We build packing lines for dry-food plants. We need a delta robot case packing machine that takes sealed bags from a belt and sets them in open cartons on a roller conveyor.

1. Volume is 40 machines a year. Works cost is to stay below €40,000 each, and special tooling below €10,000 in all.
2. Rate: 70 picks a minute with 1 kg bags and 35 with 3 kg, while a carton stands ready. Working circle 1,100 mm across. Bags may need half a turn either way.
3. Bags are 180 to 220 mm long, 150 to 200 wide and 50 to 100 thick. They arrive 690 mm above the floor, at any angle.
4. Cartons are 400 mm long, 278 wide and 200 high, and weigh up to 15 kg full. They queue 525 mm above the floor. Both ends of the carton line bolt to our conveyors, by two M8 bolts a side, 76 mm apart. No bag may fall more than 100 mm.
5. Space with doors shut, cables included: 3.0 m along the line, 1.85 m across, 2.5 m high. Mass below 700 kg. No floor anchors.
6. The hall is dry, 5 to 35 °C, and the machine is wiped damp every day. No open grease above bags. Control gear to IP54.
7. Supply: 400 V three-phase, 5 kW; air at 6 bar.
8. Emergency stops at infeed, discharge and control station. A stop must not drop a held bag. We fit the guards; their door switches join your stop circuit.
9. Tool mounting to ISO 9409-1-31.5-4-M5. Site fitters must renew wearing parts with hand tools.
10. The maker is a general machine builder with machining, fabrication, coating and assembly. Its regular suppliers cover castings, forgings, mouldings, extrusions, printed parts, springs, electronics and catalogue automation parts.

The designer's answer:

**1. What 70 picks a minute asks**

A pick lasts 60/70 = 0.86 s. Gripping and letting go take 0.15 s, which leaves 0.71 s for motion. I estimate 73 N m rms, 172 N m peak and 575°/s at the hardest-worked shoulder, still to be tested. The structure must take more: a drive's full peak of 277 N m, or 277/0.35 = 791 N at an elbow.

**2. Two lines side by side under one head**

Belt and carton lane run parallel. A lane that crosses under the belt fails at once: a carton's rim is at 525 + 200 = 725 mm and the belt's top at 690.

The belt's middle lies 276 mm behind the head's axis. Its far edge, at 426 mm, still leaves a pick window of 2√(550² − 426²) = 696 mm. The carton's middle lies about 343 mm in front, inside the 350 mm radius where the cups may go down to 47 mm above the rollers.

**3. Arms that reach the carton's floor**

Upper arms are 350 mm and rods 870 mm. At the low rim, the shoulder furthest from the platform needs √(450² + 1,091²) = 1,180 mm to its wrist. Arm and rod give 351 + 870 = 1,221. Rods of 800 would fall short.

Rods are 16/13 mm carbon tube. With E assumed at 100 GPa they buckle at π²·100,000·1,815/870² = 2.4 kN, against an estimated 360 N in work.

**4. Turning the bag without a sliding shaft**

A telescopic shaft from the head would slide about 450 mm over the working range, above the bags, and would want grease. A 100 W servo with a 15:1 reducer sits on the platform instead. It adds about 0.7 kg of moving mass and two flexing leads.

A half turn in 0.35 s peaks at 2·180/0.35 = 1,029°/s; the drive gives 1,200. A 1 kg bag needs about 1 N m of the 4.3 rated. The spindle ends in a flange with the ISO tool pattern. Its rim is 40 mm across, as in the standard; a tool made to fit round that rim would not go over one of 50.

**5. Drives against their loads**

- Shoulders: a 1 kW servo and a 31:1 planetary reducer give 3.2·31·0.94 = 93 N m rated, 277 peak and 581°/s. Seven M6 screws at 14 kN hold the arm by friction: 7·14,000·0.15·0.025 = 367 N m.
- Belt: seven 3 kg bags drag 21·9.81·0.3 = 62 N, about 2 N m at the drum. The gearmotor gives 14 at 50 Hz, and 14·50/60 = 11.7 at the 60 Hz that its inverter is set to.
- Lane: six full cartons slipping on the rollers drag 90·9.81·0.3 = 265 N, or 6.6 N m at 25 mm radius. The gearmotor gives 17.

**6. Rod joints that need no grease and no spanner**

Sixteen-millimetre steel balls run in dry acetal liners. Each rod pair is drawn together by four springs of 66 N. I estimate that they hold a rod to 540 N. Closed rod ends would not let go; here a collision throws the rod off, and a fitter hooks it on again.

**7. A head that is cast, not carved**

The base carries three drives on 36 mm thick necks, solid but for a cable channel and blended into the hub with 70 mm radii. Cut from plate it would start as about 830 × 740 × 36 mm, or 60 kg. A die would use up the tooling allowance. At 40 a year it is sand cast in A356, with draft, and only its two faces, the bore and the holes are machined. The covers are vacuum formed in ABS, 120 a year from one tool.

**8. A frame that stands without anchors**

One column of 90 × 4 mm tube would sway 791·2,060³/(3·200,000·1.64·10⁶) = 7 mm at the peak load. A column stiff enough would want floor anchors. Four braced posts take 198 N each over 1,510 mm, and sway 0.7 mm. An 8 mm wall would add 9.9 kg/m over 18 m, which takes 550 kg to about 728 and past the limit.

The head hangs from a machined pad. Three sleeves through the beams seat it, so a beam bowed by welding cannot warp it.

**9. Control gear over the camera**

Bags at any angle need a camera, and the camera needs a shaded tunnel over the belt. The control compartment sits on that tunnel. The same cabinet, 512 mm deep, behind the belt's gearmotor would make the machine about 1.9 m deep. The compartment is seal-welded, with a gasketed door. A separate hatch opens the tunnel for cleaning.

**10. Letting one carton through**

Rollers stand 95.25 mm apart, ten chain links, so at least four carry a carton. A 35 mm blade rises between two of them, 5 mm clear of each. A side clamp holds the next carton back. It works at 1.5 bar, 314 mm²·0.15 = 47 N, so as not to crush an empty one. The guides stand 283 mm apart. Each HDPE strip is fixed at its middle only, since it moves more than its aluminium bar.

**11. Air and leads that follow the arms**

Four 44 mm cups each have their own ejector, so one leaking cup does not empty the rest. At only 0.4 bar they hold 4·1,521·0.04 = 243 N; 3 kg at 20 m/s² sideways, with a friction of 0.5, needs 3·(9.81 + 20/0.5) = 149 N. The ejectors are fed ahead of the dump valve, so a stop keeps the bag. Tubes follow two arms, with a spare turn at the gripper. The fourth motor's leads follow the third rod pair. Fixed runs along the frame's members are tied every 300 mm or less.

**Making**

- Frame, stands and lane: 304 tube and channel, sawn, drilled and TIG welded.
- Cabinet, skirts, guards and sensor brackets: 304 sheet, laser cut and folded where needed.
- Drive plates, arm ends, sockets and platform: 6061, milled or turned.
- Wear parts: acetal and HDPE. Hose saddles and guide ends: printed PA12, as few are needed.
- Bought: servos, reducers, gearmotors, rollers, chains, cylinders, carbon tube, bearings, cups, valves and control gear.

**Assembly and service**

1. Weld the bridge aside, weld the frame, bolt on the pad, and level by it.
2. Slide in the carton lane; fit rollers, chains and guard.
3. Bolt in the belt conveyor, then the cabinet and valve box.
4. Build the head on the bench, hoist it by three eye bolts, and bolt it to the pad.
5. Build the platform with its motor and gripper, set the rods on their balls and hook on the springs.
6. Lay cables and tubes; test earth, brakes and stops; zero the axes with pins.

The belt parts at its lacing, with the drums in place. A screw from behind pushes out a worn liner.

**Check against the brief**

1. Cost and tooling: not costed. The sand-cast base, formed covers, stock sections and catalogue drives serve them. Before release, quotes for parts, patterns and forming tool must show both limits kept.
2. Rate: to be tested with 1 and 3 kg. Shoulder speed has only 1 per cent in hand. Room on the belt for the largest bags lying askew: met if they arrive evenly spaced, which the buyer has still to confirm. Their diagonal is 297 mm, and at 50 Hz the belt's 303 mm/s would space 70 a minute only 260 mm apart. Its inverter is therefore set to run the motor at 60 Hz: 303·60/50 = 364 mm/s spaces them 364·60/70 = 312 mm apart. The rate must be tested at that speed, as following the faster belt may use up the shoulders' 1 per cent; the reducers would then need a lower ratio, and their torque a new sum. A carton change stops placing for at least 400/236 = 1.7 s, as the lane runs at 236 mm/s. Working circle: met, 1,100 mm over the belt; it narrows to 700 at the carton's floor. Half turn either way: met, ±180°.
3. Bags: passage met within 21 mm of the belt's middle; the belt is 300 mm wide, and the tunnel's mouth 340 wide and 150 high. Gripping the smallest: to be tested, as the cups span 174 × 140 mm. Belt height: met, 690 mm. Finding bags at any angle: to be tested.
4. Carton size and height: met, with 283 mm between the guides for 278, and rollers at 525. Full weight: met by the lane drive, 17 N m against 6.6. End bolts: met, two M8 a side, 76 mm apart. Fall: met; in the near corner the cups stop about 58 mm higher, and a 50 mm bag falls about 55 mm of the 100 allowed.
5. Space: met, about 2.60 × 1.65 × 2.22 m in 3.0 × 1.85 × 2.5. Mass: met by estimate, 550 kg of 700. Standing without anchors: to be tested.
6. Damp wiping: to be tested; frame and panels are stainless, but the lane's drive sprocket and motor shaft behind covers, the belt gearmotor's hollow shaft and the reducers' output ends are plain steel, and must be ordered rustproofed. Grease: met, with dry or sealed joints above the bags. Temperature and IP54: to be tested.
7. Supply: 400 V met; 5 kW not shown. 3.7 kW of output leaves 1.3 kW for losses, which must be worked out along with the shoulders' peaks. Air at 6 bar: met for the cylinders, 314·0.6 = 188 N at the stop; the ejectors' air use is still to be reckoned.
8. Stops: met, three buttons, at infeed, discharge and control station, with guard switches in series. Holding the bag: to be tested.
9. Tool flange: sizes met, with four M5 on 31.5 mm, a 5 mm pin, a 20 mm recess and a 40 mm rim; the fits of recess (H7) and rim (h8) have yet to be set. Hand-tool service: met for liners, cups, belt, slides and guide strips, which are renewed singly. The wrist and tail-drum bearings can't be, as their rings are pressed in, so platform with spindle, and tail drum with axle, must be listed as spare units with their bearings in place, which a fitter can swap with hand tools; that makes the spares dearer.

One thing I don't accept, and count as missed: the shoulders have no mechanical end stops, only limits in the controller, and a fault there could fling rods or a bag at the guards. Before release each shoulder must get a fixed, buffered stop just past both ends of its range, which the model doesn't have yet. Its place and its buffer have still to be worked out. At the hub's lug, 55 mm from the axis, arm and lug leave only about 9 mm that neither sweeps, and a drive's peak alone presses there with 277/0.055 = 5.0 kN. The arm's screws hold 367 N m, only 90 above that peak, so the buffer must also slow the motor gently enough not to slip them. Between these stops the arms can still drive the platform out past the frame, so this hazard stays open: the guards must be strong enough for a flung rod and a 3 kg bag. The energy of both has to be worked out for the installation manual, and the buyer hasn't yet agreed to such guards.

Trade-offs I accept: an elbow gives an estimated 1.2 mm at peak torque. Near the rim the controller must hold acceleration to 20 m/s² with 1 kg and 10 with 3 kg, to spare the rod joints. The ejectors lie 4 to 5 m of tube from the cups, which slows gripping; if tests show that the 0.15 s is too short, the ejectors must move nearer. The machine must not run without the buyer's guards.

design.py (build123d, millimetres) builds the pieces and their assembly, and ends with product, the parts list, where each made piece names the folder of its shop programs. Its other words: bodies: what moves as one, the first standing still; joins: how the copies of a body hold; joints: a tree, each at 0 in the pose drawn; stops: copies that meet at the end of a range; loops: pins that close a linkage; couples: gears, screws, belts and cables; springs: their two ends; cables: drawn only; order: each copy with the way it comes from, and how far; show: about six seconds of the product at work; yearly: how many are made in a year; spec: the ratings, loads, sizes and flows of such a product; drives: what moves each axis; tools: tool points with their payload; tolerances: datums, sizes and fits that matter, by piece. Part 1 of 6:

FILE: design.py
"""Case packer: a four-axis delta robot in a stainless frame, over a product belt and a carton conveyor."""

import functools
import math
from bisect import bisect
from collections import defaultdict
from contextlib import contextmanager
from itertools import accumulate
from typing import NamedTuple

from build123d import *


# ---------------------------------------------------------------- sizes

PITCH = {3: 0.5, 4: 0.7, 5: 0.8, 6: 1, 8: 1.25, 10: 1.5, 12: 1.75, 16: 2}
CLEARANCE = {3: 3.4, 4: 4.5, 5: 5.5, 6: 6.6, 8: 9, 10: 11, 12: 13.5}
RIVET_NUTS = {4: (6, 10, 4), 5: (7, 12, 5), 6: (9, 14, 6)}  # body, length and plain depth
DRILL_POINT = 118
LEAD_IN = 0.5

# Frame
FRAME_W, FRAME_D, FRAME_H = 1300, 1500, 2165
TUBE, TUBE_WALL, TUBE_R = 90, 4, 6
BRACE, BRACE_WALL, BRACE_R = 50, 3, 4
BRACE_L, BRACE_LEAN = 595, 32
FOOT_Z, FOOT_PLATE_T, FOOT_D, FOOT_M, FOOT_H = 40, 20, 104, 16, 20
MID_RAIL_TOP, LOW_RAIL_TOP = 765, 435
LONG_BEAM_X, CROSS_BEAM_Y = 110, 80
PAD_D, PAD_T = 200, 14
HANGER_D, HANGER_WALL, HANGER_PROUD, HANGER_IN, HANGER_X = 21.3, 3.7, (1, 4), 17.5, -64  # three sleeves through the beams, close to their webs, seat the pad
HANGER_WASHER = (13, 24, 2.5)  # ISO 7089
MOUNT_PCD, MOUNT_M, MOUNT_ANGLES, MOUNT_DOWEL_ANGLE = 165, 12, (5, 25), 112  # a pair of bolts over each arm, where a socket passes the base
MOUNT_PILOT, MOUNT_PILOT_H, MOUNT_PLAY = 100, 4, 0.1
STATION, STATION_X, STATION_Z, STATION_WAY_Z = (62, 70, 66), 591, 1160, 16
CATCH, CATCH_AT = (28, 22, 12), (605, 1400)
POST_X, POST_Y = (FRAME_W - TUBE) / 2, (FRAME_D - TUBE) / 2
POST_Z, TOP_Z, CEILING = FOOT_Z + FOOT_PLATE_T, FRAME_H - TUBE / 2, FRAME_H - TUBE
SPAN_X, SPAN_Y = FRAME_W - 2 * TUBE, FRAME_D - 2 * TUBE
CROSS_BEAM_L = SPAN_X / 2 + LONG_BEAM_X - TUBE / 2
LOW_RAIL_X, PAD_Z = (SPAN_X + BRACE) / 2, CEILING - HANGER_PROUD[0] - PAD_T

SLEEVE_D, SLEEVE_WALL = 14, 2.5

# Cable ties. A bundle is as thick as the tie round it.
TRUNK_TIE_X, RAIL_TIE_X, BEAM_TIE_Y, RAIL_TIE_OFF, HOSE_TIE_X, STRAP = -190, 480, -290, 20, (245, 450), (5, 1.2)
ARM_TIE_X, ROD_TIES, WRIST_TIE, MOTOR_TIE_Z = (75, 268), (0.26, 0.48, 0.7), 0.82, (66, 92)
TRUNK_BUNDLE, VACUUM_BUNDLE, BOX_BUNDLE = 24, 20, 30
TIE_MOUNT, TIE_TUNNEL, TIE_PITCH = (10, 4, 20), (2.5, 6.5), 300
UNDER_RAIL = 50  # the bundles to the lane turn back in a bow below the low rails

# Delta linkage
AZIMUTHS = (180, 300, 60)
SHOULDER_R, SHOULDER_Z = 160, 1852
ARM_L, BALL_DROP, ROD_L, WRIST_R, PAIR = 350, 26, 870, 60, 100
SHOULDER_RANGE, TURN_RANGE = (-35, 100), (-180, 180)
REACH, LOW_REACH, ENVELOPE_Z = 550, 350, (80, -170, -320)  # a cylinder over a cone; heights count from the pose as drawn
ELBOW_Z = SHOULDER_Z - BALL_DROP
ROD_LEAN = math.degrees(math.asin((SHOULDER_R + ARM_L - WRIST_R) / ROD_L))
WRIST_Z = ELBOW_Z - ROD_L * math.cos(math.radians(ROD_LEAN))

# Head. A drive's own z runs from the arm's middle plane along the shoulder axis, into its cover.
BASE_Z, BASE_T, DECK_T, RIM_T, CAST_DRAFT, CAST_R, CAST_FILLET = 1928, 36, 8, 9, 1.5, 10, 3
LOBE_X, LOBE_R, LOBE_START, LOBE_CENTRE = 145, 85, 35, 350
BASE_TOP, CORE_FACE = BASE_Z + BASE_T, LOBE_X - LOBE_R
SEAT_W, HUB_R, HUB_PAD_T, BOSS_D, EYE_BOLT_X, BAY_R = 32, 165, 22, 18, 139, 70
CHANNEL_ANGLE, CABLE_CHANNEL, HEAD_DOWEL_R = -48, (118, 20), 52
CABLE_WAY_D, PILOT_D, PILOT_PLAY, PILOT_H, PEDESTAL_PCD = 46, 54, 0.2, 3, 70
PEDESTAL_FLANGE_D, PEDESTAL_FLANGE_T, NECK_D, NECK_BORE, NECK_FLOOR, NECK_FLAT = 195, 16, 120, 88, 14, 48
PEDESTAL_H = PAD_Z - BASE_TOP
PLUG_PLATE, PLUG_PLATE_Z, PLUG_SCREWS, PLUG_Z, PLUG_M = (72, 72, 5), 42, (56, 56), (59, 24), 20
# Receptacles: flange, screw spacing, thread, its pitch, rear shell, plug and trunk
POWER_PLUG, SIGNAL_PLUG = (38.1, 29.4, 31.75, 1.411, 28.6, 37, 13), (31, 24.6, 27, 1, 23.8, 31, 11)  # MIL-DTL-5015 shell 20, and M27
RECEPTACLE_T, RECEPTACLE_L, RECEPTACLE_BACK, PLUG_FROM, PLUG_L = 2.5, 19, 10, 7, 55
CORE_H, CORE_WALL, CORE_R, CORE_INNER_R, CORE_SCREW_R, CORE_LID_T = 175, 4.5, 12, 24, 89, 3
LID_SCREW_R, BUTTON_R, LID_GLAND = 86, 62, (34, 0)
BOARD, BOARD_HOLES, BOARD_LIFT, BOARD_X, STANDOFF_D = (56, 72, 1.6), (46, 54), 22, -12, 4.2
BOARD_INLET, BOARD_ROWS, BRAKE_PLUG_X, BUTTON_PLUG_X, PLUG_H = (0, 29), (-15, 0, 15), 18, -19, 7
COVER_HALF, COVER_WALL, COVER_DRAFT, COVER_NECK, RIM_GAP, RIM_TRIM, END_TRIM = 83, 3, 3, 172, 0.4, 6, 20
# Cover rows: along the drive, depth below the rim, fullness of the section.
COVER_ROWS = ((LOBE_START, COVER_NECK, 8), (80, COVER_NECK, 8), (122, COVER_NECK + 1, 7), (155, 186, 5), (190, 222, 3.9), (230, 250, 3.4), (280, 260, 3.2), (330, 256, 3.2), (LOBE_CENTRE + COVER_HALF, 250, 3.2))
LUG, LUG_S, LUG_INSERT = (14, 24, 20), 330, (6, 10)
COVER_SLEEVE_D, COVER_SLEEVE_L, COVER_FLANGE = 8, COVER_WALL + 0.2, (16, 1.5)
PLATE_T, PLATE_GAP, PLATE_R = 20, 1.5, 38
PLATE_SCREWS, PLATE_DOWELS, COVER_SCREWS = (-66, 0, 48), (-42, 28), (-35, 5)
DIAMOND_SHANK, DIAMOND_HEAD, DIAMOND = 6.02, 5.97, (2.4, 4.2)  # the second dowel's p6 shank, its head, and the half diagonals of its flanks

# Shoulder drive: planetary reducer, size 90 with flange output, and an 80 mm servo
RATIO, SERVO_NM, SERVO_PEAK_NM, SERVO_RPM, GEAR_EFFICIENCY = 31, 3.2, 9.5, 3000, 0.94
GEAR_PILOT, GEAR_FLANGE_D, GEAR_FLANGE_T, GEAR_PCD, GEAR_BODY_D, GEAR_END = 90, 118, 8, 109, 92, 125
OUTPUT_D, OUTPUT_FACE, OUTPUT_PCD = 63, 22, 50
ADAPTER_T, ADAPTER_BORE, ADAPTER_PCD, ADAPTER_R = 35, 44, 59, 6
CLAMP_D, CLAMP_FROM, CLAMP_TO, CLAMP_OFFSET = 38, 131, 152, 14
SERVO, SERVO_PILOT, SERVO_PCD, SERVO_SHAFT, SERVO_SHAFT_L = 80, 70, 90, 19, 33
SERVO_L, BRAKE_L, CAP_L = 125, 35, 28
PLATE_BACK, SERVO_FACE = LOBE_START + PLATE_T, GEAR_END + ADAPTER_T

# Upper arm
ARM_D, ARM_BORE, ARM_SPIGOT_L, ARM_HOLLOW, BOND = 50, 46, 35, 36, 0.2
HUB_D, HUB_NOSE, HUB_BORE, HUB_SINK = 72, 45, 30, 24
HUB_SCREW_L, HUB_WASHER = 35, (6.4, 12, 1.6)  # ISO 7089
ZERO_R, ZERO_PIN, ZERO_LUG = 55, 8, 16  # a pin through hub and reducer plate sets the level arm's zero
ELBOW_L, ELBOW_CHIN, ELBOW_R, ELBOW_NOSE_R = 40, 37, 9, 8
ELBOW_X = ARM_L - ELBOW_L / 2
SADDLE, SADDLE_X = (60, 78, 22), 160

# Ball joints and rods
BALL_D, STUD_CROWN, STUD_NECK, STUD_COLLAR, STUD_COLLAR_L, STUD_FLATS, STUD_M, STUD_THREAD = 16, 3, 8, 12, 5, 10, 8, 14
STUD_REACH, RELIEF_D, RELIEF_R = (PAIR - ARM_D) / 2, 6, 1
STUD_BAR = "1.4021 +QT800"  # EN 10088-3: 420 that is sold quenched and tempered
ROD_D, ROD_BORE, SOCKET_D, SOCKET_L, SOCKET_SPIGOT_L, SOCKET_LIP, SOCKET_STEP = 16, 13, 27, 58, 22, -1, 15
LINER_STEPS, BALL_PLAY, LINER_PRESS = ((19, 6), (15, 9.6)), 0.06, 0.04  # diameter and depth from the ball's centre
LIP_D, LIP_ROOT = 17.4, 1.5
PIN_M, PIN_HOLE, PIN_L, PIN_AT = 4, 4.1, 40, 38
BUSH_D, BUSH_L, BUSH_GROOVE, BUSH_GROOVE_W, BUSH_GROOVE_AT = 10, 9, 7, 2.15, 6
SPRING_D, SPRING_WIRE, SPRING_COILS, SPRING_FREE = 14, 1.8, 27, 73.5  # 1.9 N/mm; 66 N fitted, with no initial tension
SPRING_X, SPRING_L = ROD_D / 2 + BUSH_GROOVE_AT, PAIR + BUSH_GROOVE + SPRING_WIRE  # lengths count to the middle of the hooks' wire

# Platform, fourth axis and gripper; heights count from the wrist balls
PLATFORM_D, PLATFORM_LOW, PLATFORM_TOP, PLATFORM_LUG, PLATFORM_R = 66, -10, 12, 10, 7
WRIST_BEARING, BEARING_SEAT, SEAT_LIP_D = (15, 35, 15.9), -8, 30  # 3202
WRIST_JOURNAL, WRIST_SEAT = WRIST_BEARING[0] + 0.006, WRIST_BEARING[1] - 0.02  # k6 and N6: both rings are tight, as the tool's tilt reverses
TURN_RATIO, TURN_NM, TURN_PEAK_NM, TURN_PCD, TURN_SHAFT, TURN_SHAFT_END, TURN_PILOT_H = 15, 0.32, 0.95, 50, 10, -24, 4
TURN_GEAR_TOP, TURN_MOTOR, TURN_MOTOR_TOP, TURN_CAP_TOP = 50, 42, 108, 158
SPINDLE_D, SPINDLE_TOP, SPINDLE_HOLLOW, SET_SCREW_Z = 25, 10.5, 16, -18
TURN_KEY, TURN_KEY_Z, TURN_KEY_SEAT, TURN_KEYWAY = (3, 20), -13, 3.2, (6.3, 3.02)  # DIN 6885; seat and keyway count from the axis
TURN_ZERO_R, TURN_ZERO_PIN = 29, 5  # a pin through platform and gripper plate sets the fourth axis's zero
FLANGE_D, FLANGE_T, FLANGE_Z, TOOL_PCD, TOOL_RECESS = 40, 10, -98, 31.5, 20  # ISO 9409-1-31.5-4-M5
GRIP_T, GRIP_END_R, CUPS = 8, 16, ((65, 0), (0, 48), (-65, 0), (0, -48))
HOLDER_D, HOLDER_L, BARB_D, BARB_L, HOLDER_WAY, PORT_Z = 24, 42, 13, 10, 5, -27
STEM_D, STEM_L, CUP_STRETCH = 11, 5, 0.4
G18_D, G18_PITCH = 9.728, 0.907  # Rp1/8 port, for a taper thread with sealant
CUP_D, BELLOWS_L, LIP_L = 44, 32, 9

# Carton conveyor
LANE_X, LANE_L, NEAR_WEB, ROLLER_L = -225, 2550, -598, 525
CHANNEL_H, CHANNEL_W, CHANNEL_T, END_PLATE_T = 110, 60, 3, 4  # rolled channel, as the brake is shorter than the lane
FAR_WEB, LANE_Y, CHANNEL_TOP = NEAR_WEB + ROLLER_L, NEAR_WEB + ROLLER_L / 2, LOW_RAIL_TOP + CHANNEL_H
ROLLERS, ROLLER_PITCH, ROLLER_D, ROLLER_Z, AXLE_D = 27, 95.25, 50, 500, 12  # ten links of 06B chain from roller to roller
SPROCKET_D, SPROCKET_W, SPROCKET_ROWS, CHAIN_W, CHAIN_H = 36.4, 5, (12, 28), 12, 8  # 14 teeth, drawn at their roots
CHAIN_PITCH, SPROCKET_TEETH, DRIVE_LINKS, CHAIN_SLACKEN, CHAIN_TAKE_UP = 9.525, 14, 60, 3, 11
ROLLER_X = [LANE_X + (k - (ROLLERS - 1) / 2) * ROLLER_PITCH for k in range(ROLLERS)]
DRIVEN_ROLLER = 18
TIE, TIE_W, TIE_WALL, TIE_R = 30, 20, 2, 3
TIE_X = [ROLLER_X[k] + ROLLER_PITCH / 2 for k in (0, 7, 9, 14, 20, 23)]  # midway, which leaves a finger 25 to each roller
TROUGH_W, TROUGH_T, TROUGH_COMB, TROUGH_END, TROUGH_SLOT, TROUGH_WINDOW = 40, 2, 59, 76, 30, (144, 22)
CHAIN_COVER, CHAIN_COVER_PITCH = (100, 20, 2), 490
GUARD_X, GUARD_Y, GUARD_W, GUARD_H, GUARD_T, GUARD_LIP, GUARD_SIDE = 304, -620, 260, 217, 3, 36, 66
GUARD_BOLT_PITCH, GUARD_SCREW_X, GUARD_SCREW_Z = 88, 61, (238, 258)
CRADLE_W, CRADLE_D, CRADLE_T, CRADLE_FRONT, CRADLE_BACK, CHEEK_T = 212, 64, 4, 50, 243, 6
LANE_MOTOR, LANE_MOTOR_PCD, LANE_SHAFT = 104, 120, 15
LANE_MOTOR_Z = ROLLER_Z - math.sqrt(((DRIVE_LINKS - SPROCKET_TEETH) * CHAIN_PITCH - ROLLER_PITCH) ** 2 - ROLLER_PITCH**2) / 2
LANE_MOTOR_X = ROLLER_X[DRIVEN_ROLLER] + ROLLER_PITCH / 2
STOP_X, STOP_STROKE, STOP_BODY, STOP_Z, STOP_PLATE_T, STOP_PLATE_TOP = ROLLER_X[DRIVEN_ROLLER] - ROLLER_PITCH / 2, 50, (36, 83, 87), 360, 8, 452
STOP_HEAD_T, STOP_BLADE, STOP_SCREW_Y = 15, (35, 160, 55), 25  # 5 clear of each roller
HOLD_X, HOLD_PAD, HOLD_RISER, HOLD_PLATE, HOLD_BOLT_X, HOLD_SLOT = -400, (36, 120, 12), (50, 20, 84), (84, 190, 6), 26, 50
GUIDE_X, GUIDE_Z, GUIDE_BAR, GUIDE_STRIP, GUIDE_LIP, GUIDE_SLOT = -210, 596, (12, 20, 2320), (20, 32, 2400), 4, 13
FLARE_L, FLARE_FLAT, FLARE_ANGLE, FLARE_ROOT, FLARE_TAIL = 85, 4, 20, 22, (12, 18)
BRACKET_X, BRACKET_Z, BRACKET_BAR, BRACKET_L, BRACKET_REACH = (-1322, -530, 112, 868), 467, (25, 30), 92, 75
GUIDE_ROD, GUIDE_POST_L, GUIDE_POST_Z, GUIDE_ARM_L, GUIDE_STUD_L = 12, 250, 380, 215, 11.5
CROSS_BAR, CROSS_L, CROSS_OFFSET, GUIDE_SET = (50, 30), 44, 15, (176, 190)

# Product belt
BELT_Y, BELT_W, BELT_T, DRUM_D, DRUM_L, DRUM_WALL, DRUM_Z, DRUM_X = 276, 300, 2, 60, 310, 3, 658, (-1340, 445)
SIDE_X, SIDE_Z, SIDE_T, BED_W, BED_T, BED_X = (-1385, 490), (613, 709), 4, 344, 3, (-1300, 408)
LEG, LEG_WALL, LEG_R, LEG_X, LEG_Y, LEG_Z, LEG_PLATE_T, LEG_TIE_Z = 40, 2, 3, (-1135, 62), 212, 82, 12, 164
LEG_FOOT_D, LEG_FOOT_M = 80, 12
BED_BEAMS, BED_TIE_T, BED_BOLT_Y, REST_X = 5, 10, 120, -LOW_RAIL_X
CROWN, CROWN_L, TAIL_SLACK, TENSION_L, TENSION_SLEEVE = 0.4, 60, 6, 120, (10, 1.5, 40)
DRUM_SEAT, DRUM_SEAT_L, DRUM_BAR, DRUM_SHAFT, DRUM_STUB, KEY = 55, 16, 22, 20, 14, (5, 30)
TAIL_BEARING, TAIL_AXLE, TAIL_END, TAIL_LIP = (15, 32, 9), 18, 12, 3  # 6002
UNIT_BOLTS, UNIT_L = 71, 26  # flange bearing, size 004
GEARBOX_W, GEARBOX_HUB_L, GEARBOX_REGISTER, GEARBOX_PCD = 58, 63, (55, 2), 65  # worm box, size 030: over its screw faces, and over its hollow shaft
SLIDE_PLATE, SLIDE_X, SLIDE_Z, SLIDE_PITCH = (326, 32, 2), -227, 629, 138
SLIDE, SLIDE_BACK = (340, 30, 10), (18, 24)
NIP_CHEEK_T, NIP_PAN_T, NIP_X, NIP_PAN_END, NIP_SCREW_X = 15, 3, (-1383, -1302), -1157, (-1370, -1314)
EYE_X, EYE_Z, EYE_PLATE, EYE_STEM, EYE_SCREWS, EYE_LIFT, EYE_SET, CARTON_EYE_X = 290, 700, (48, 18, 2), 24, 34, 30, 9, 20

# Cabinet: camera tunnel below, control gear above
CABINET_X, CABINET_W, CABINET_D, CABINET_Z, CABINET_H, SHEET = -995, 670, 512, 746, 970, 2
WALL_FLANGE, DOOR_LIP, FRONT_T, FRONT_SCREW_X, FRONT_SCREW_Z = 55, 20, 1.5, 293, (795, 1110, 1425)
KEYHOLE_D, KEYHOLE_L = 11, 18
SKIRT_X, SKIRT_H, SKIRT_LIP, SKIRT_T, SLOT_X, SLOT_Z, SLOT_L = (-1360, -660), 88, 45, 3, (-1270, -1082, -894, -706), 685, 36
SPACER_D, SPACER_L, RISER, SILL, SILL_BOLT_X = 20, 83, 25, (30, 8), (-1220, -770)
MOUTH_W, MOUTH_TOP, MOUTH_R = 340, 840, 12  # 150 above the belt
SHELF_Z, SHELF_FRONT, GEAR_LIP, GEAR_PLATE_Y, LINTEL_H = 1070, 55, 25, 82, 44
DOOR_GAP, ROOF_DRIP, GASKET_W, GASKET_X, GASKET_BITE, OUTLET_AT = 2, 28, 12, 297, 3, (200, 1595)
DRIVE_ROW_Z, SERVO_DRIVE, INVERTER = 1570, (55, 170, 175), (72, 145, 140)
SERVO_DRIVE_X, INVERTER_X = (-760, -835, -910, -985), (-1100, -1200)
RAIL_Z, RAIL_L, RAIL_W, RAIL_H = (1350, 1180), 550, 35, 7.5  # IEC 60715 TH35-7.5
RAIL_GEAR = {"Terminal row": (200, 60, 48), "Breaker": (54, 82, 70), "Inverter breaker": (54, 82, 70), "Drive breaker": (18, 82, 70), "Small breaker": (18, 82, 70), "Fuse row": (50, 72, 56), "Screen clamp": (30, 50, 60), "Mains filter": (45, 120, 95), "Contactor": (45, 78, 88), "Safety relay": (45, 100, 115), "Power supply": (50, 125, 115), "Controller": (150, 100, 90)}
GROMMET_D, FAN, FAN_SCREWS, FAN_AT, PANEL, PANEL_Z = 40, 120, 105, (340, 1410), (204, 145), 1540
ENTRY_D, ENTRY_PCD, ENTRY_LEADS = 63, 40, (5, 4, 4, 8, 8, 4, 4, 4, 4, 5)
BUTTON_M, DOOR_BUTTON_X, DOOR_BUTTON_Z, INFEED_STOP, CAMERA_Y, LAMP_Y = 22, (-60, 60, -240), 1380, (200, 1250), 0, 150
HINGE_Z, HINGE_L, HINGE_LEAF, HINGE_AXIS, HINGE_SCREWS, CABINET_SWING = (860, 1590), 50, 18, 5, (11, 16), 95
CORNER_AXIS, CORNER_SCREWS, BUFFER, BUFFER_Z = 6, (41, 19), (20, 16.8, 7), (765, 1697)
LOCK_X, LOCK_Z, LOCK_L, LOCK_SHAFT, LOCK_SQUARE, LOCK_CAM, LOCK_TURN = -1245, (1200, 1580), 18, 12, 8, (45, 24, 5), 90
HATCH, HATCH_AT, HATCH_OPENING, HATCH_KNOBS, HANDLE = (590, 270), (-1000, 915), (510, 210), (554, 230), (100, 10, 32)
BLANK_AT, BLANK_D = (115, 1355), 16
INLET, INLET_FLANGE, INLET_SCREWS, INLET_BACK = (300, 1270), (75, 75, 6), 60, (44, 20)  # IEC 60309, 16 A
CLAMP_HEIGHT, BUNDLE_D, WELD_BUSH, NUT_PLATE, GLAND_PITCH = 1255, 25, (12, 10), (22, 40, 5), 38
SKIRT_TOP, CABINET_TOP = CABINET_Z - RISER, CABINET_Z + CABINET_H
CABINET_FRONT, CABINET_BACK = BELT_Y - CABINET_D / 2, BELT_Y + CABINET_D / 2
SKIRT_Y = BED_W / 2 + SIDE_T + SPACER_L

# Valve box
BOX_Y, BOX_W, BOX_H, BOX_D = -485, 520, 485, 165
BOX_Z = FRAME_H - BOX_H / 2
LATCH_L, LATCH_SCREWS, KEEPER_X, LATCH_SWING, BOX_SWING = 104, (-78, -50), 9, 150, 160
AIR_GEAR = {"Filter regulator": ((-320, 1870), (50, 170, 60)), "Dump valve": ((-500, 2015), (50, 70, 60)), "Valve island": ((-615, 2000), (80, 70, 65)), "Ejector bank": ((-470, 1880), (160, 110, 85))}
BOX_GROMMET_Y, BOX_GLAND_Y, BOX_INLET_Y = -600, (-690, -650), -320

# ---------------------------------------------------------------- features

X, Y, Z = Vector(1, 0, 0), Vector(0, 1, 0), Vector(0, 0, 1)
ON_FLOOR = (Align.CENTER, Align.CENTER, Align.MIN)
SIDES = (-1, 1)


class Bore(NamedTuple):
    """A drilled, tapped or reamed hole: its mouth, the way in, its size and its useful depth."""

    at: Vector
    along: Vector
    d: float
    depth: float
    kind: str = "drill"
    blind: bool = False
    pitch: float = 0

    @property
    def drill_d(self):
        return {"drill": self.d, "tap": round(self.d - self.pitch + 0.01, 1), "ream": self.d - 0.2}[self.kind]

    @property
    def drill_depth(self):
        return self.depth + self.blind * {"drill": 0, "tap": 3 * self.pitch, "ream": 1.5}[self.kind]


def drilled(d, depth, along, points, kind="drill", blind=False, pitch=0):
    return [Bore(Vector(p), along, d, depth, kind, blind, pitch) for p in points]


def clear(m, depth, along, points):
    return drilled(CLEARANCE[m], depth, along, points)


def tapped(m, depth, along, points, blind=False, pitch=None):
    return drilled(m, depth, along, points, "tap", blind, pitch or PITCH[m])


def reamed(d, depth, along, points, blind=False):
    return drilled(d, depth, along, points, "ream", blind)


def nut_holes(m, wall, along, points):
    """Holes for blind rivet nuts, where a wall is too thin to be tapped."""
    return drilled(RIVET_NUTS[m][0], wall, along, points)


def at(origin, z=Z, x=None):
    """A place: its origin and where its own z and x point."""
    return Location(Plane(origin, x_dir=x or (Y if abs(z.X) > 0.9 else X), z_dir=z))


def point(place, p):
    return (place * Pos(p)).position


def heading(place, v):
    return point(place, v) - place.position


def seen_from(place, bores):
    """Holes that are laid out in the machine, in the coordinates of the piece at that place."""
    back = place.inverse()
    return [b._replace(at=point(back, b.at), along=heading(back, b.along)) for b in bores]


def polar(r, angle, z=0):
    return Vector(r * math.cos(math.radians(angle)), r * math.sin(math.radians(angle)), z)


def ring(pcd, count, z=0, start=0):
    return [polar(pcd / 2, start + 360 * k / count, z) for k in range(count)]


def grid(w, h, z=0):
    return [Vector(a * w / 2, b * h / 2, z) for a in SIDES for b in SIDES]


def shifted(points, by):
    return [Vector(p) + by for p in points]


def tip(d):
    return d / 2 / math.tan(math.radians(DRILL_POINT / 2))


def half_section(profile):
    """The face to revolve about Z from (radius, z) corners; a third number makes the way there an arc of that radius."""
    with BuildSketch(Plane.XZ) as section:
        with BuildLine():
            for a, b in zip(profile, [*profile[1:], profile[0]]):
                RadiusArc(a[:2], b[:2], b[2]) if len(b) > 2 else Line(a[:2], b[:2])
        make_face()
    return section.sketch


def steps(start, *lengths, bore=0):
    """A stepped profile along z from (diameter, end) pairs."""
    corners = [(bore / 2, start)]
    for d, end in lengths:
        corners += [(d / 2, corners[-1][1]), (d / 2, end)]
    return [*corners, (bore / 2, corners[-1][1])]


def drill(bores):
    """Cuts the holes into the part being built; blind ones end in the drill's point."""
    cutters = []
    for b in bores:
        r, pilot = b.d / 2, b.drill_d / 2
        floor = [(pilot, b.depth), (pilot, b.drill_depth)] * (b.blind and b.kind != "drill")
        corners = [(0, 0), (r, 0), (r, b.depth), *floor, (0, b.drill_depth + b.blind * tip(b.drill_d))]
        section = Face(Wire.make_polygon([(u, 0, v) for u, v in corners]))
        cutters.append(Solid.revolve(section, 360, Axis.Z).moved(at(b.at, b.along)))
    if cutters:
        add(cutters, mode=Mode.SUBTRACT)


def box_section(side, wall, corner, high=None):
    with BuildSketch() as section:
        RectangleRounded(side, high or side, corner)
        RectangleRounded(side - 2 * wall, (high or side) - 2 * wall, corner - wall, mode=Mode.SUBTRACT)
    return section.sketch


def sawn(section, length, mitres=(0, 0), bores=()):
    """A length of stock along z; a mitre moves its cut by tan(angle) times x."""
    with BuildPart() as piece:
        extrude(section.moved(Pos(0, 0, -TUBE)), length + 2 * TUBE)
        for z, angle, keep in zip((0, length), mitres, (Keep.TOP, Keep.BOTTOM)):
            split(bisect_by=Plane((0, 0, z), z_dir=Z.rotate(Axis.Y, -angle)), keep=keep)
        drill(bores)
    return piece.part


def bar(w, h, length, bores=()):
    with BuildPart() as piece:
        Box(w, h, length, align=ON_FLOOR)
        drill(bores)
    return piece.part


def plate(w, h, t, corner, bores=()):
    with BuildPart() as piece:
        with BuildSketch():
            RectangleRounded(w, h, corner)
        extrude(amount=t)
        drill(bores)
    return piece.part


def turned(profile, bores=()):
    with BuildPart() as piece:
        revolve(half_section(profile), Axis.Z)
        drill(bores)
    return piece.part


def flange_section(t, height, edge, out):
    """A flange folded from an edge of the flat to an outside height (down, if negative), with an inner radius of t."""
    up = Z * math.copysign(1, height)
    with BuildSketch(Plane(edge + Z * t / 2 + up * 1.5 * t, x_dir=out, z_dir=out.cross(up))) as section:
        Circle(2 * t)
        Circle(t, mode=Mode.SUBTRACT)
        Rectangle(2 * t, 2 * t, align=(Align.MIN, Align.MAX), mode=Mode.INTERSECT)
        with Locations((t, 0)):
            Rectangle(t, abs(height) - 2 * t, align=Align.MIN)
    return section.sketch


def folded(w, h, t, flanges):
    """Sheet of outside size w by h on z = 0, with flanges at (left, right, front, back); tray corners close to 0.3."""
    low = Vector(-w / 2 + 2 * t * bool(flanges[0]), -h / 2 + 2 * t * bool(flanges[2]))
    high = Vector(w / 2 - 2 * t * bool(flanges[1]), h / 2 - 2 * t * bool(flanges[3]))
    size, middle = high - low, (low + high) / 2
    with BuildPart() as piece:
        with Locations(middle):
            Box(size.X, size.Y, t, align=ON_FLOOR)
        for height, out in zip(flanges, (-X, X, -Y, Y)):
            if height:
                reach, width = (size.X, size.Y) if out.X else (size.Y, size.X)
                edge = middle + out * reach / 2
                extrude(flange_section(t, height, edge, out), width / 2, both=True)
                if min(flanges) > 0:
                    with Locations(at(edge + out * 1.5 * t + Z * 3 * t, Z, out)):
                        Box(t, width + 2 * t - 0.4, height - 3 * t, align=ON_FLOOR)
    return piece.part


def loft_section(x, half, depth, top, n, slope):
    """A U-shaped outline across X, hanging from z = top; n is its fullness, and its sides lean in by slope."""
    high = depth + top
    lean = min(slope * high, 0.6 * half)
    turns = [k * math.pi / 400 for k in range(401)]
    drop = [abs(math.sin(t)) ** (2 / n) if 0 < k < 400 else 0 for k, t in enumerate(turns)]
    fine = [Vector(x, (half - lean * r) * math.copysign(abs(math.cos(t)) ** (2 / n), math.cos(t)), top - high * r) for t, r in zip(turns, drop)]
    run = [0, *accumulate((b - a).length for a, b in zip(fine, fine[1:]))]
    spots = [(bisect(run, s := run[-1] * k / 24) - 1, s) for k in range(1, 24)]
    points = [fine[0], *(fine[i] + (fine[i + 1] - fine[i]) * ((s - run[i]) / (run[i + 1] - run[i])) for i, s in spots), fine[-1]]
    ways = [Vector(0, -lean, way * high).normalized() * (run[-1] / 24) for way in (-1, 1)]
    return Wire([Edge.make_spline(points, ways, parameters=list(range(25)), scale=False), Edge.make_line(fine[-1], fine[0])])


def even(rows, count=36):
    """Rows at even steps, on curves that pass through the given ones and never overshoot them."""
    gaps = [math.hypot(b[0] - a[0], max(abs(v - u) for u, v in zip(a[1:3], b[1:3]))) for a, b in zip(rows, rows[1:])]
    rates = [[(v - u) / h for u, v in zip(a, b)] for a, b, h in zip(rows, rows[1:], gaps)]
    slopes = [rates[0], *([2 * p * q / (p + q) if p * q > 0 else 0 for p, q in zip(a, b)] for a, b in zip(rates, rates[1:])), rates[-1]]
    out = []
    for i in range(count):
        s, k = i * sum(gaps) / (count - 1), 0
        while k < len(gaps) - 1 and s > gaps[k]:
            s, k = s - gaps[k], k + 1
        t, h = s / gaps[k], gaps[k]
        out.append([(1 + 2 * t) * (1 - t) ** 2 * a + t * (1 - t) ** 2 * h * p + t * t * (3 - 2 * t) * b + t * t * (t - 1) * h * q for a, b, p, q in zip(rows[k], rows[k + 1], slopes[k], slopes[k + 1])])
    return out


# ---------------------------------------------------------------- frame

def sleeved(side, wall, along, points):
    """Bolt holes across a tube; the near wall takes a sleeve that keeps the bolt from crushing it."""
    return clear(8, side, along, points) + drilled(SLEEVE_D + 0.5, wall, along, points)


MAIN_TUBE, BRACE_TUBE, LEG_TUBE, TIE_TUBE = (TUBE, TUBE_WALL, TUBE_R), (BRACE, BRACE_WALL, BRACE_R), (LEG, LEG_WALL, LEG_R), (TIE_W, TIE_WALL, TIE_R, TIE)
POST_L, POST_MITRES = TOP_Z - POST_Z, (0, 45)
RAIL_MITRES, BRACE_MITRES = (-45, 45), (BRACE_LEAN - 90, BRACE_LEAN)
BOX_POST_AT, BOX_RAIL_AT = at((POST_X, -POST_Y, POST_Z)), at((POST_X, -SPAN_Y / 2, TOP_Z), Y)
BOX_ON_POST = [Vector(FRAME_W / 2, -POST_Y, BOX_Z + dz) for dz in (-170, 60)]
BOX_ON_RAIL = [Vector(FRAME_W / 2, BOX_Y + dy, TOP_Z) for dy in (-120, 200)]
CATCH_SEAT = Vector(CATCH_AT[0], -FRAME_D / 2, CATCH_AT[1])
CATCH_SCREWS = [CATCH_SEAT + X * s * 8 for s in SIDES]
STRIKE_SCREW = CATCH_SEAT + Z * 46
LANE_BOLT_Y = (NEAR_WEB - CHANNEL_W / 2, FAR_WEB + CHANNEL_W / 2)
BOX_POST_BORES = seen_from(BOX_POST_AT, nut_holes(6, TUBE_WALL, -X, BOX_ON_POST) + tapped(4, TUBE_WALL, Y, CATCH_SCREWS) + nut_holes(6, TUBE_WALL, Y, [STRIKE_SCREW]))
BOX_RAIL_BORES = seen_from(BOX_RAIL_AT, nut_holes(6, TUBE_WALL, -X, BOX_ON_RAIL))
LOW_RAIL_BORES = sleeved(BRACE, BRACE_WALL, -Y, [(0, BRACE / 2, y + SPAN_Y / 2) for y in LANE_BOLT_Y])
FOOT_PLATE_BORES = tapped(FOOT_M, FOOT_PLATE_T, Z, [(0, 0, 0)])
MOUNT_BOLTS, MOUNT_DOWEL = [polar(MOUNT_PCD / 2, a + b) for a in AZIMUTHS for b in MOUNT_ANGLES], [polar(MOUNT_PCD / 2, MOUNT_DOWEL_ANGLE)]
HANGERS, HANGER_L = [Vector(LONG_BEAM_X - TUBE / 2 + HANGER_IN, 0), *[Vector(HANGER_X, s * (CROSS_BEAM_Y - TUBE / 2 + HANGER_IN)) for s in SIDES]], TUBE + sum(HANGER_PROUD)
LONG_BEAM_BORES, CROSS_BEAM_BORES = (drilled(HANGER_D + 0.2, TUBE, Y, [(HANGER_IN - TUBE / 2, -TUBE / 2, z)]) for z in (SPAN_Y / 2, SPAN_X / 2 + HANGER_X))
PAD_BORES, PAD_RECESS = tapped(MOUNT_M, PAD_T, Z, MOUNT_BOLTS + HANGERS) + reamed(8, PAD_T, Z, MOUNT_DOWEL), MOUNT_PILOT_H + 1


def make_post():
    return sawn(box_section(*MAIN_TUBE), POST_L, POST_MITRES)


def make_box_post():
    return sawn(box_section(*MAIN_TUBE), POST_L, POST_MITRES, BOX_POST_BORES)


def make_top_rail():
    return sawn(box_section(*MAIN_TUBE), 2 * POST_X, RAIL_MITRES)


def make_side_rail():
    return sawn(box_section(*MAIN_TUBE), SPAN_Y)


def make_box_rail():
    return sawn(box_section(*MAIN_TUBE), SPAN_Y, bores=BOX_RAIL_BORES)


def make_middle_rail():
    return sawn(box_section(*MAIN_TUBE), SPAN_X)


def make_long_beam():
    return sawn(box_section(*MAIN_TUBE), SPAN_Y, bores=LONG_BEAM_BORES)


def make_cross_beam():
    return sawn(box_section(*MAIN_TUBE), CROSS_BEAM_L, bores=CROSS_BEAM_BORES)


def make_pad_hanger():
    return turned(steps(0, (HANGER_D, HANGER_L), bore=HANGER_D - 2 * HANGER_WALL))


def make_knee_brace():
    return sawn(box_section(*BRACE_TUBE), BRACE_L, BRACE_MITRES)


def make_low_rail():
    return sawn(box_section(*BRACE_TUBE), SPAN_Y, bores=LOW_RAIL_BORES)


def make_rail_sleeve():
    return turned(steps(0, (SLEEVE_D, BRACE - BRACE_WALL), bore=SLEEVE_D - 2 * SLEEVE_WALL))


def make_foot_plate():
    return plate(TUBE, TUBE, FOOT_PLATE_T, TUBE_R, FOOT_PLATE_BORES)


def make_robot_pad():
    """Machined by itself and never welded. It is bolted against three hangers, so that a beam's bow cannot warp it; the feet level it."""
    with BuildPart() as pad:
        Cylinder(PAD_D / 2, PAD_T, align=ON_FLOOR)
        Cylinder(MOUNT_PILOT / 2, PAD_RECESS, align=ON_FLOOR, mode=Mode.SUBTRACT)
        chamfer(pad.faces().sort_by(Axis.Z)[0].inner_wires()[0].edges(), LEAD_IN)
        drill(PAD_BORES)
    return pad.part


def make_foot_pad(d=FOOT_D):
    return turned([(0, 0), (d / 2, 0), (d / 2, 6), (d / 2 - 6, 12, -8), (14, FOOT_H), (0, FOOT_H)])


def make_foot_stud(m=FOOT_M):
    with BuildPart() as stud:
        with BuildSketch():
            RegularPolygon(m / 2 + 1, 6, major_radius=False)
        extrude(amount=7)
        Cylinder(m / 2, 90, align=ON_FLOOR)
    return stud.part


def strap(held):
    """A cable tie drawn tight round what a sketch shows."""
    with BuildPart() as tie:
        with BuildSketch():
            add(held)
            offset(amount=STRAP[1])
            add(held, mode=Mode.SUBTRACT)
        extrude(amount=STRAP[0] / 2, both=True)
        with Locations((0, held.bounding_box().max.Y + 0.2, 0)):
            Box(6, 5, STRAP[0] + 2, align=(Align.CENTER, Align.MIN, Align.CENTER))
    return tie.part


def make_rail_tie(bundle=VACUUM_BUNDLE):
    """Goes round a rail and the bundle on top of it."""
    middle, edge = Vector(-RAIL_TIE_OFF, (TUBE + bundle) / 2 + STRAP[1]), TUBE / 2 - TUBE_R
    with BuildSketch() as held:
        RectangleRounded(TUBE, TUBE, TUBE_R)
        with Locations(middle):
            Circle(bundle / 2)
        Polygon((-edge, TUBE / 2), (edge, TUBE / 2), middle + polar(bundle / 2 - 0.5, 70), middle + polar(bundle / 2 - 0.5, 140), align=None)
    return strap(held.sketch)


def make_hose_tie():
    with BuildSketch() as held:
        Circle(VACUUM_BUNDLE / 2)
    return strap(held.sketch)


def make_tie_mount():
    """A bridge that is welded on, so that no hole lets water into a tube"""
    with BuildPart() as mount:
        Box(*TIE_MOUNT, align=(Align.CENTER, Align.MIN, Align.CENTER))
        Box(TIE_MOUNT[0], *TIE_TUNNEL, align=(Align.CENTER, Align.MIN, Align.CENTER), mode=Mode.SUBTRACT)
    return mount.part


def make_bundle_tie(bundle):
    """Passes under a mount's bridge and round the bundle on it"""
    w, h, _ = TIE_MOUNT
    with BuildSketch() as held:
        with Locations((0, h + bundle / 2)):
            Circle(bundle / 2)
        with Locations((0, TIE_TUNNEL[0])):
            Rectangle(w, h - TIE_TUNNEL[0] + bundle / 2, align=(Align.CENTER, Align.MIN))
    return strap(held.sketch)


STATION_EARS = [Y * s * (STATION[1] / 2 + 8) for s in SIDES]
STATION_TAPS = tapped(BUTTON_M, 14, -Z, [Z * STATION[2]], pitch=1.5)


def make_stop_station():
    """Button box on the outer face of the rear right post, drawn solid round its contact blocks and without its gland"""
    with BuildPart() as box:
        add(plate(*STATION, 5))
        chamfer(box.faces().sort_by(Axis.Z)[-1].edges(), 2)
        add(plate(24, STATION[1] + 32, 3, 4, clear(5, 3, Z, STATION_EARS)))
        drill(STATION_TAPS + drilled(21, STATION[2] - STATION_WAY_Z + 5, -Z, [Z * STATION[2]]) + drilled(7, STATION[1] / 2, Y, [Z * STATION_WAY_Z]))
    return box.part


def make_door_buffer():
    """Stops the cabinet's door short of the rear post"""
    root, face, high = BUFFER
    return turned([(0, 0), (root / 2, 0), (face / 2, -high), (0, -high)])


def make_door_catch():
    """Magnetic catch for a guard door that the buyer fits."""
    return plate(*CATCH, 2, clear(4, CATCH[2], Z, [p - CATCH_SEAT for p in CATCH_SCREWS]))


# ---------------------------------------------------------------- head

LOBES = [Rot(0, 0, a) for a in AZIMUTHS]
DRIVE_AT = at((SHOULDER_R, 0, SHOULDER_Z), -Y)
PLATE_TOP, PLATE_MID, LOBE_OFFSET = BASE_Z - SHOULDER_Z, LOBE_START + PLATE_T / 2, LOBE_X - SHOULDER_R
PLATE_LOW = PLATE_TOP - COVER_NECK + COVER_WALL + 0.15
COVER_SLOPE = math.tan(math.radians(COVER_DRAFT))
LUG_Y = COVER_HALF - COVER_WALL - LUG[0] / 2


def thrice(points):
    return [point(lobe, p) for lobe in LOBES for p in points]


SEAT_SCREWS = [(SHOULDER_R + x, -PLATE_MID, BASE_T) for x in PLATE_SCREWS]
SEAT_DOWELS = [(SHOULDER_R + x, -PLATE_MID, 0) for x in PLATE_DOWELS]
LUG_SCREWS = [(LOBE_X + s * LUG_Y, -LUG_S, BASE_T) for s in SIDES]
CORE_SCREWS = ring(2 * CORE_SCREW_R, 3)
HEAD_DOWEL = [polar(HEAD_DOWEL_R, 90)]
BASE_TOP_BORES = clear(8, BASE_T, -Z, thrice(SEAT_SCREWS)) + clear(5, BASE_T, -Z, thrice(LUG_SCREWS)) + clear(6, BASE_T, -Z, shifted(CORE_SCREWS, Z * BASE_T)) + tapped(8, HUB_PAD_T, -Z, ring(PEDESTAL_PCD, 6, BASE_T))
BASE_TOP_BORES += reamed(6, BASE_T, -Z, shifted(HEAD_DOWEL, Z * BASE_T)) + tapped(10, 20, -Z, thrice([(EYE_BOLT_X, -PLATE_MID - 3, BASE_T)]), blind=True)  # M10 for the hoist's eye bolts
BASE_LOW_BORES = reamed(6, BASE_T, Z, thrice(SEAT_DOWELS))


def base_outline(inset=0):
    """Three round-ended lobes in a pinwheel about a triangle; wide blends in the bays between them carry the drives' torque into the hub."""
    with BuildSketch() as outline:
        RegularPolygon(CORE_FACE, 3, major_radius=False)
        with Locations(*[lobe * Pos(LOBE_X, -LOBE_CENTRE) for lobe in LOBES]):
            Circle(LOBE_R)
            Rectangle(2 * LOBE_R, LOBE_CENTRE - LOBE_START, align=(Align.CENTER, Align.MIN))
        fillet([v for v in outline.vertices() if Vector(v).length < LOBE_X], BAY_R)
        fillet([v for v in outline.vertices() if abs(Vector(v).length - math.hypot(LOBE_X + LOBE_R, LOBE_START)) < 0.1], CAST_R / 2 + inset)
        if inset:
            offset(amount=-inset)
    return outline.sketch


def base_hollows(stock):
    """A pocket under each lobe. The necks are solid but for a shallow channel each, the cable way to the motors"""
    with BuildSketch(Plane.XY.offset(BASE_T - DECK_T)) as deep:
        add(base_outline(RIM_T + 1))
        Circle(HUB_R, mode=Mode.SUBTRACT)
        with Locations(*[lobe * Pos(CORE_FACE, -LOBE_START) for lobe in LOBES]):
            Rectangle(2 * LOBE_R, SEAT_W, align=(Align.MIN, Align.MAX), mode=Mode.SUBTRACT)
        with Locations(*[(p.X, p.Y) for p in thrice(LUG_SCREWS)]):
            Circle(BOSS_D / 2, mode=Mode.SUBTRACT)
        offset(amount=-CAST_R / 2)
        offset(amount=CAST_R / 2)
    with BuildSketch(Plane.XY.offset(BASE_T - HUB_PAD_T)) as shallow:
        Circle(CORE_FACE - RIM_T - 9)
        with Locations(*[lobe * Rot(0, 0, CHANNEL_ANGLE) for lobe in LOBES]):
            SlotOverall(*CABLE_CHANNEL, align=(Align.MIN, Align.CENTER))
    hollows = []
    for face in (*deep.sketch.faces(), *shallow.sketch.faces()):
        with BuildPart() as hollow:
            extrude(face, -face.center().Z - stock, taper=-CAST_DRAFT)
            fillet(hollow.faces().sort_by(Axis.Z)[-1].edges(), CAST_FILLET)
        hollows.append(hollow.part)
    return hollows


def base_casting(stock=0):
    """The base as poured, with stock on its top and bottom faces."""
    with BuildPart() as base:
        extrude(base_outline().moved(Pos(0, 0, BASE_T)), -BASE_T - stock, taper=CAST_DRAFT)
        if stock:
            extrude(base_outline().moved(Pos(0, 0, BASE_T)), stock, taper=CAST_DRAFT)
        add(base_hollows(stock + 1), mode=Mode.SUBTRACT)
    return base.part


def make_base():
    with BuildPart() as base:
        add(base_casting())
        revolve(half_section(steps(0, (CABLE_WAY_D, BASE_T - PILOT_H - 1), (PILOT_D, BASE_T))), Axis.Z, mode=Mode.SUBTRACT)
        drill(BASE_TOP_BORES + BASE_LOW_BORES)
    return base.part


LID_SCREWS = ring(2 * LID_SCREW_R, 3)
CORE_TOP_BORES = tapped(6, 16, -Z, CORE_SCREWS, blind=True)
CORE_LOW_BORES = tapped(5, 12, Z, shifted(LID_SCREWS, -Z * CORE_H), blind=True)
CORE_NARROWING = CORE_H * math.tan(math.radians(CAST_DRAFT))

def triangle(inradius, corner):
    with BuildSketch() as outline:
        RegularPolygon(inradius, 3, major_radius=False)
        fillet(outline.vertices(), corner)
    return outline.sketch


def core_casting(stock=0):
    """The triangular sleeve between the covers; its thick corners take the screws."""
    grow = stock * math.tan(math.radians(CAST_DRAFT))
    with BuildPart() as core:
        extrude(triangle(CORE_FACE - 1 + grow, CORE_R + grow).moved(Pos(0, 0, stock)), -CORE_H - 2 * stock, taper=CAST_DRAFT)
        extrude(triangle(CORE_FACE - 1 - CORE_NARROWING - CORE_WALL + grow, CORE_INNER_R + grow).moved(Pos(0, 0, -CORE_H - stock)), CORE_H + 2 * stock, taper=CAST_DRAFT, mode=Mode.SUBTRACT)
    return core.part


def make_core():
    with BuildPart() as core:
        add(core_casting())
        drill(CORE_TOP_BORES + CORE_LOW_BORES)
    return core.part


BOARD_POSTS = shifted(grid(*BOARD_HOLES), X * BOARD_X)
BUTTONS = ring(2 * BUTTON_R, 3)
CORE_LID_BORES = drilled(STANDOFF_D, CORE_LID_T, Z, BOARD_POSTS)


def make_core_lid():
    with BuildPart() as lid:
        extrude(triangle(CORE_FACE - 1 - CORE_NARROWING, CORE_R - CORE_NARROWING), CORE_LID_T)
        drill(CORE_LID_BORES + clear(5, CORE_LID_T, Z, LID_SCREWS) + drilled(7.2, CORE_LID_T, Z, BUTTONS) + drilled(PLUG_M + 0.4, CORE_LID_T, Z, [LID_GLAND]))
    return lid.part


def make_brake_board():
    """Joins each drive's brake output and its release button to the brake; its lamp is read with the lid off"""
    return plate(*BOARD, 2, drilled(3.2, BOARD[2], Z, grid(*BOARD_HOLES)))


def make_board_spacer():
    return turned(steps(0, (STANDOFF_D, CORE_LID_T + BOARD_LIFT), bore=3))


MOUNT_SPIGOT, SPIGOT_TOP = (MOUNT_PILOT - MOUNT_PLAY) / 2, PEDESTAL_H + MOUNT_PILOT_H
PEDESTAL_NECK = [((PILOT_D - PILOT_PLAY) / 2 - LEAD_IN, -PILOT_H), ((PILOT_D - PILOT_PLAY) / 2, LEAD_IN - PILOT_H), ((PILOT_D - PILOT_PLAY) / 2, 0), (NECK_D / 2, 0), (NECK_D / 2, PEDESTAL_H - PEDESTAL_FLANGE_T), (PEDESTAL_FLANGE_D / 2 - 3, PEDESTAL_H - PEDESTAL_FLANGE_T), (PEDESTAL_FLANGE_D / 2, PEDESTAL_H - PEDESTAL_FLANGE_T + 3)]
PEDESTAL_HEAD = [(PEDESTAL_FLANGE_D / 2, PEDESTAL_H), (MOUNT_SPIGOT, PEDESTAL_H), (MOUNT_SPIGOT, SPIGOT_TOP - 2 * LEAD_IN), (MOUNT_SPIGOT - 2 * LEAD_IN, SPIGOT_TOP)]
PEDESTAL_PROFILE = [(CABLE_WAY_D / 2, -PILOT_H), *PEDESTAL_NECK, *PEDESTAL_HEAD, (NECK_BORE / 2, SPIGOT_TOP), (NECK_BORE / 2, NECK_FLOOR), (CABLE_WAY_D / 2, NECK_FLOOR)]
PLUG_PLATE_AT = at((0, -NECK_FLAT, PLUG_PLATE_Z), -Y)
PEDESTAL_TOP_BORES = clear(MOUNT_M, PEDESTAL_FLANGE_T, -Z, shifted(MOUNT_BOLTS, Z * PEDESTAL_H)) + reamed(8, PEDESTAL_FLANGE_T, -Z, shifted(MOUNT_DOWEL, Z * PEDESTAL_H))
HEAD_EARTH = polar(PEDESTAL_PCD / 2, 90)
PEDESTAL_LOW_BORES = clear(8, NECK_FLOOR, Z, ring(PEDESTAL_PCD, 6)) + tapped(5, NECK_FLOOR, Z, [HEAD_EARTH]) + reamed(6, 9, Z, HEAD_DOWEL, blind=True)
PEDESTAL_SIDE_BORES = tapped(4, 8, Y, [point(PLUG_PLATE_AT, p) for p in grid(*PLUG_SCREWS)], blind=True)
RECEPTACLES = [(Vector(0, z - PLUG_PLATE_Z, 0), sizes) for z, sizes in zip(PLUG_Z, (POWER_PLUG, SIGNAL_PLUG))]
PEDESTAL_WINDOWS = [b for p, sizes in RECEPTACLES for b in drilled(round(sizes[4]) + 2, 14, Y, [point(PLUG_PLATE_AT, p)])]
PLUG_PLATE_BORES = [b for p, sizes in RECEPTACLES for b in tapped(3, PLUG_PLATE[2], Z, shifted(grid(sizes[1], sizes[1]), p))]


def make_pedestal():
    with BuildPart() as pedestal:
        revolve(half_section(PEDESTAL_PROFILE), Axis.Z)
        with Locations((0, -NECK_FLAT, 0)):
            Box(NECK_D, NECK_D / 2 - NECK_FLAT, PEDESTAL_H - PEDESTAL_FLANGE_T, align=(Align.CENTER, Align.MAX, Align.MIN), mode=Mode.SUBTRACT)
        drill(PEDESTAL_TOP_BORES + PEDESTAL_LOW_BORES + PEDESTAL_SIDE_BORES + PEDESTAL_WINDOWS)
    return pedestal.part


def make_plug_plate():
    shells = [b for p, sizes in RECEPTACLES for b in drilled(sizes[4] + 0.6, PLUG_PLATE[2], Z, [p])]
    return plate(*PLUG_PLATE, 4, PLUG_PLATE_BORES + shells + clear(4, PLUG_PLATE[2], Z, grid(*PLUG_SCREWS)))


def make_receptacle(flange, screws, thread_d, _pitch, rear, *_):
    """Square flange, threaded shell and polarising key, drawn without its contacts"""
    with BuildPart() as receptacle:
        add(plate(flange, flange, RECEPTACLE_T, 3, drilled(3.2, RECEPTACLE_T, Z, grid(screws, screws))))
        revolve(half_section(steps(-RECEPTACLE_BACK, (rear, 0), (thread_d, RECEPTACLE_L))), Axis.Z)
        drill(drilled(thread_d - 5, RECEPTACLE_L - PLUG_FROM, -Z, [Z * RECEPTACLE_L]))
        with Locations((0, thread_d / 2 - 3, PLUG_FROM)):
            Box(2, 2, RECEPTACLE_L - PLUG_FROM, align=ON_FLOOR)
    return receptacle.part


def make_plug(_flange, _screws, thread_d, _pitch, rear, outside, trunk):
    """Coupling nut, back shell and cable clamp, drawn without its insert"""
    shell = steps(PLUG_FROM, (outside, RECEPTACLE_L + 6), (rear, PLUG_L - 12), (trunk + 9, PLUG_L))
    return turned(shell, drilled(thread_d, RECEPTACLE_L - PLUG_FROM, Z, [Z * PLUG_FROM]) + drilled(trunk, 20, -Z, [Z * PLUG_L]))


def make_gland():
    """Cable gland and air inlet share this M20 x 1.5 body, drawn without its seal"""
    with BuildPart() as gland:
        revolve(half_section(steps(-9, (PLUG_M, 5), (23, 18), (17, 22))), Axis.Z)
        with BuildSketch():
            RegularPolygon(12, 6, major_radius=False)
        extrude(amount=5)
        drill(drilled(13, 31, Z, [Z * -9]))
    return gland.part


def make_lock_nut(m=PLUG_M):
    with BuildPart() as nut:
        with BuildSketch():
            RegularPolygon(m / 2 + 2.5, 6, major_radius=False)
            Circle(m / 2, mode=Mode.SUBTRACT)
        extrude(amount=4)
    return nut.part


@functools.cache
def cover_body(wall=0):
    """The cover's outer body, or with wall the room inside; both run on past the rim and the open end, to be trimmed."""
    outer, rows = even(COVER_ROWS, 24), []
    for before, (s, depth, n), after in zip([outer[0], *outer], outer, [*outer[1:], outer[-1]]):
        slant = math.hypot(1, (after[1] - before[1]) / (after[0] - before[0]))
        rows.append((s, COVER_HALF - wall, depth - wall * slant, n + 2.5 * wall * (n - 3.2) / COVER_HALF))
    _, half, depth, n = rows[-1]
    rows = [row for row in rows if row[0] < LOBE_CENTRE - 10]
    rows += [(LOBE_CENTRE + half * math.sqrt(1 - f * f), half * f, (depth + wall) * f ** 0.8 - wall * f, n) for f in (1, 0.99, 0.97, 0.93, 0.87, 0.8, 0.7, 0.6, 0.5, 0.4, 0.3, 0.2, 0.12)]
    rows[0] = (LOBE_START - END_TRIM, *rows[0][1:])
    return Solid.make_loft([loft_section(s, half + RIM_TRIM * COVER_SLOPE, depth, RIM_TRIM, n, COVER_SLOPE) for s, half, depth, n in even(rows, 44)])


COVER_BORES = drilled(COVER_SLEEVE_D + 1, COVER_WALL + 2, Z, [(PLATE_MID, x - LOBE_OFFSET, -COVER_NECK - 1) for x in COVER_SCREWS])


def make_cover():
    with BuildPart() as cover:
        add(cover_body())
        split(bisect_by=Plane.XY.offset(-RIM_GAP), keep=Keep.BOTTOM)
        split(bisect_by=Plane.YZ.offset(LOBE_START))
        add(cover_body(COVER_WALL), mode=Mode.SUBTRACT)
        drill(COVER_BORES)
    return cover.part


LUG_L, LUG_BORES = LUG[0] - LUG[2] / 2 * COVER_SLOPE, drilled(LUG_INSERT[0], LUG[2], -X, [(LUG[2] / 2, 0, LUG[0] / 2)])


def make_cover_lug():
    """Glued inside the rim, and sawn to the cover's draft"""
    with BuildSketch() as section:
        Rectangle(LUG[2], LUG[1])
    return sawn(section.sketch, LUG_L, (0, COVER_DRAFT), LUG_BORES)


def make_lug_insert():
    """Flush with the lug, so that the screw clamps it to the base and no load passes through the ABS"""
    return turned(steps(-LUG_INSERT[1], (LUG_INSERT[0], 0), bore=5))


def make_cover_sleeve():
    """The screw clamps it to the reducer plate, and the cover lies unsqueezed on its flange"""
    return turned(steps(0, (COVER_SLEEVE_D, COVER_SLEEVE_L), (COVER_FLANGE[0], COVER_SLEEVE_L + COVER_FLANGE[1]), bore=CLEARANCE[5]))


# ---------------------------------------------------------------- shoulder drive

GEAR_SCREWS, OUTPUT_HOLES = ring(GEAR_PCD, 8, start=22.5), ring(OUTPUT_PCD, 8)
OUTPUT_DOWEL, OUTPUT_SCREWS = OUTPUT_HOLES[4:5], OUTPUT_HOLES[:4] + OUTPUT_HOLES[5:]
ADAPTER_SCREWS, SERVO_SCREWS = ring(ADAPTER_PCD, 4), ring(SERVO_PCD, 4, start=45)
CLAMP_Z = (CLAMP_FROM + CLAMP_TO) / 2
PLATE_FACE_BORES = tapped(5, PLATE_T, -Z, shifted(GEAR_SCREWS, Z * PLATE_T))
PLATE_TOP_BORES = tapped(8, 17, -Y, [(x, PLATE_TOP, PLATE_T / 2) for x in PLATE_SCREWS], blind=True) + reamed(6, 10, -Y, [(x, PLATE_TOP, PLATE_T / 2) for x in PLATE_DOWELS], blind=True)
PLATE_LOW_BORES = tapped(5, 14, Y, [(x, PLATE_LOW, PLATE_T / 2) for x in COVER_SCREWS], blind=True)
PLATE_ZERO = reamed(ZERO_PIN, 12, Z, [-X * ZERO_R], blind=True)


def plate_outline():
    """Closes the cover's open end."""
    half = COVER_HALF - COVER_WALL - PLATE_GAP
    low = half - (PLATE_TOP - PLATE_LOW) * COVER_SLOPE
    with BuildSketch() as outline:
        Polygon((LOBE_OFFSET - low, PLATE_LOW), (LOBE_OFFSET + low, PLATE_LOW), (LOBE_OFFSET + half, PLATE_TOP), (LOBE_OFFSET - half, PLATE_TOP), align=None)
        fillet(outline.vertices().group_by(Axis.Y)[0], PLATE_R)
    return outline.sketch


def make_reducer_plate():
    with BuildPart() as wall:
        extrude(plate_outline(), PLATE_T)
        Cylinder(GEAR_PILOT / 2, PLATE_T, align=ON_FLOOR, mode=Mode.SUBTRACT)
        chamfer(wall.faces().sort_by(Axis.Z)[-1].inner_wires()[0].edges(), LEAD_IN)
        drill(PLATE_FACE_BORES + PLATE_TOP_BORES + PLATE_LOW_BORES + PLATE_ZERO)
    return wall.part
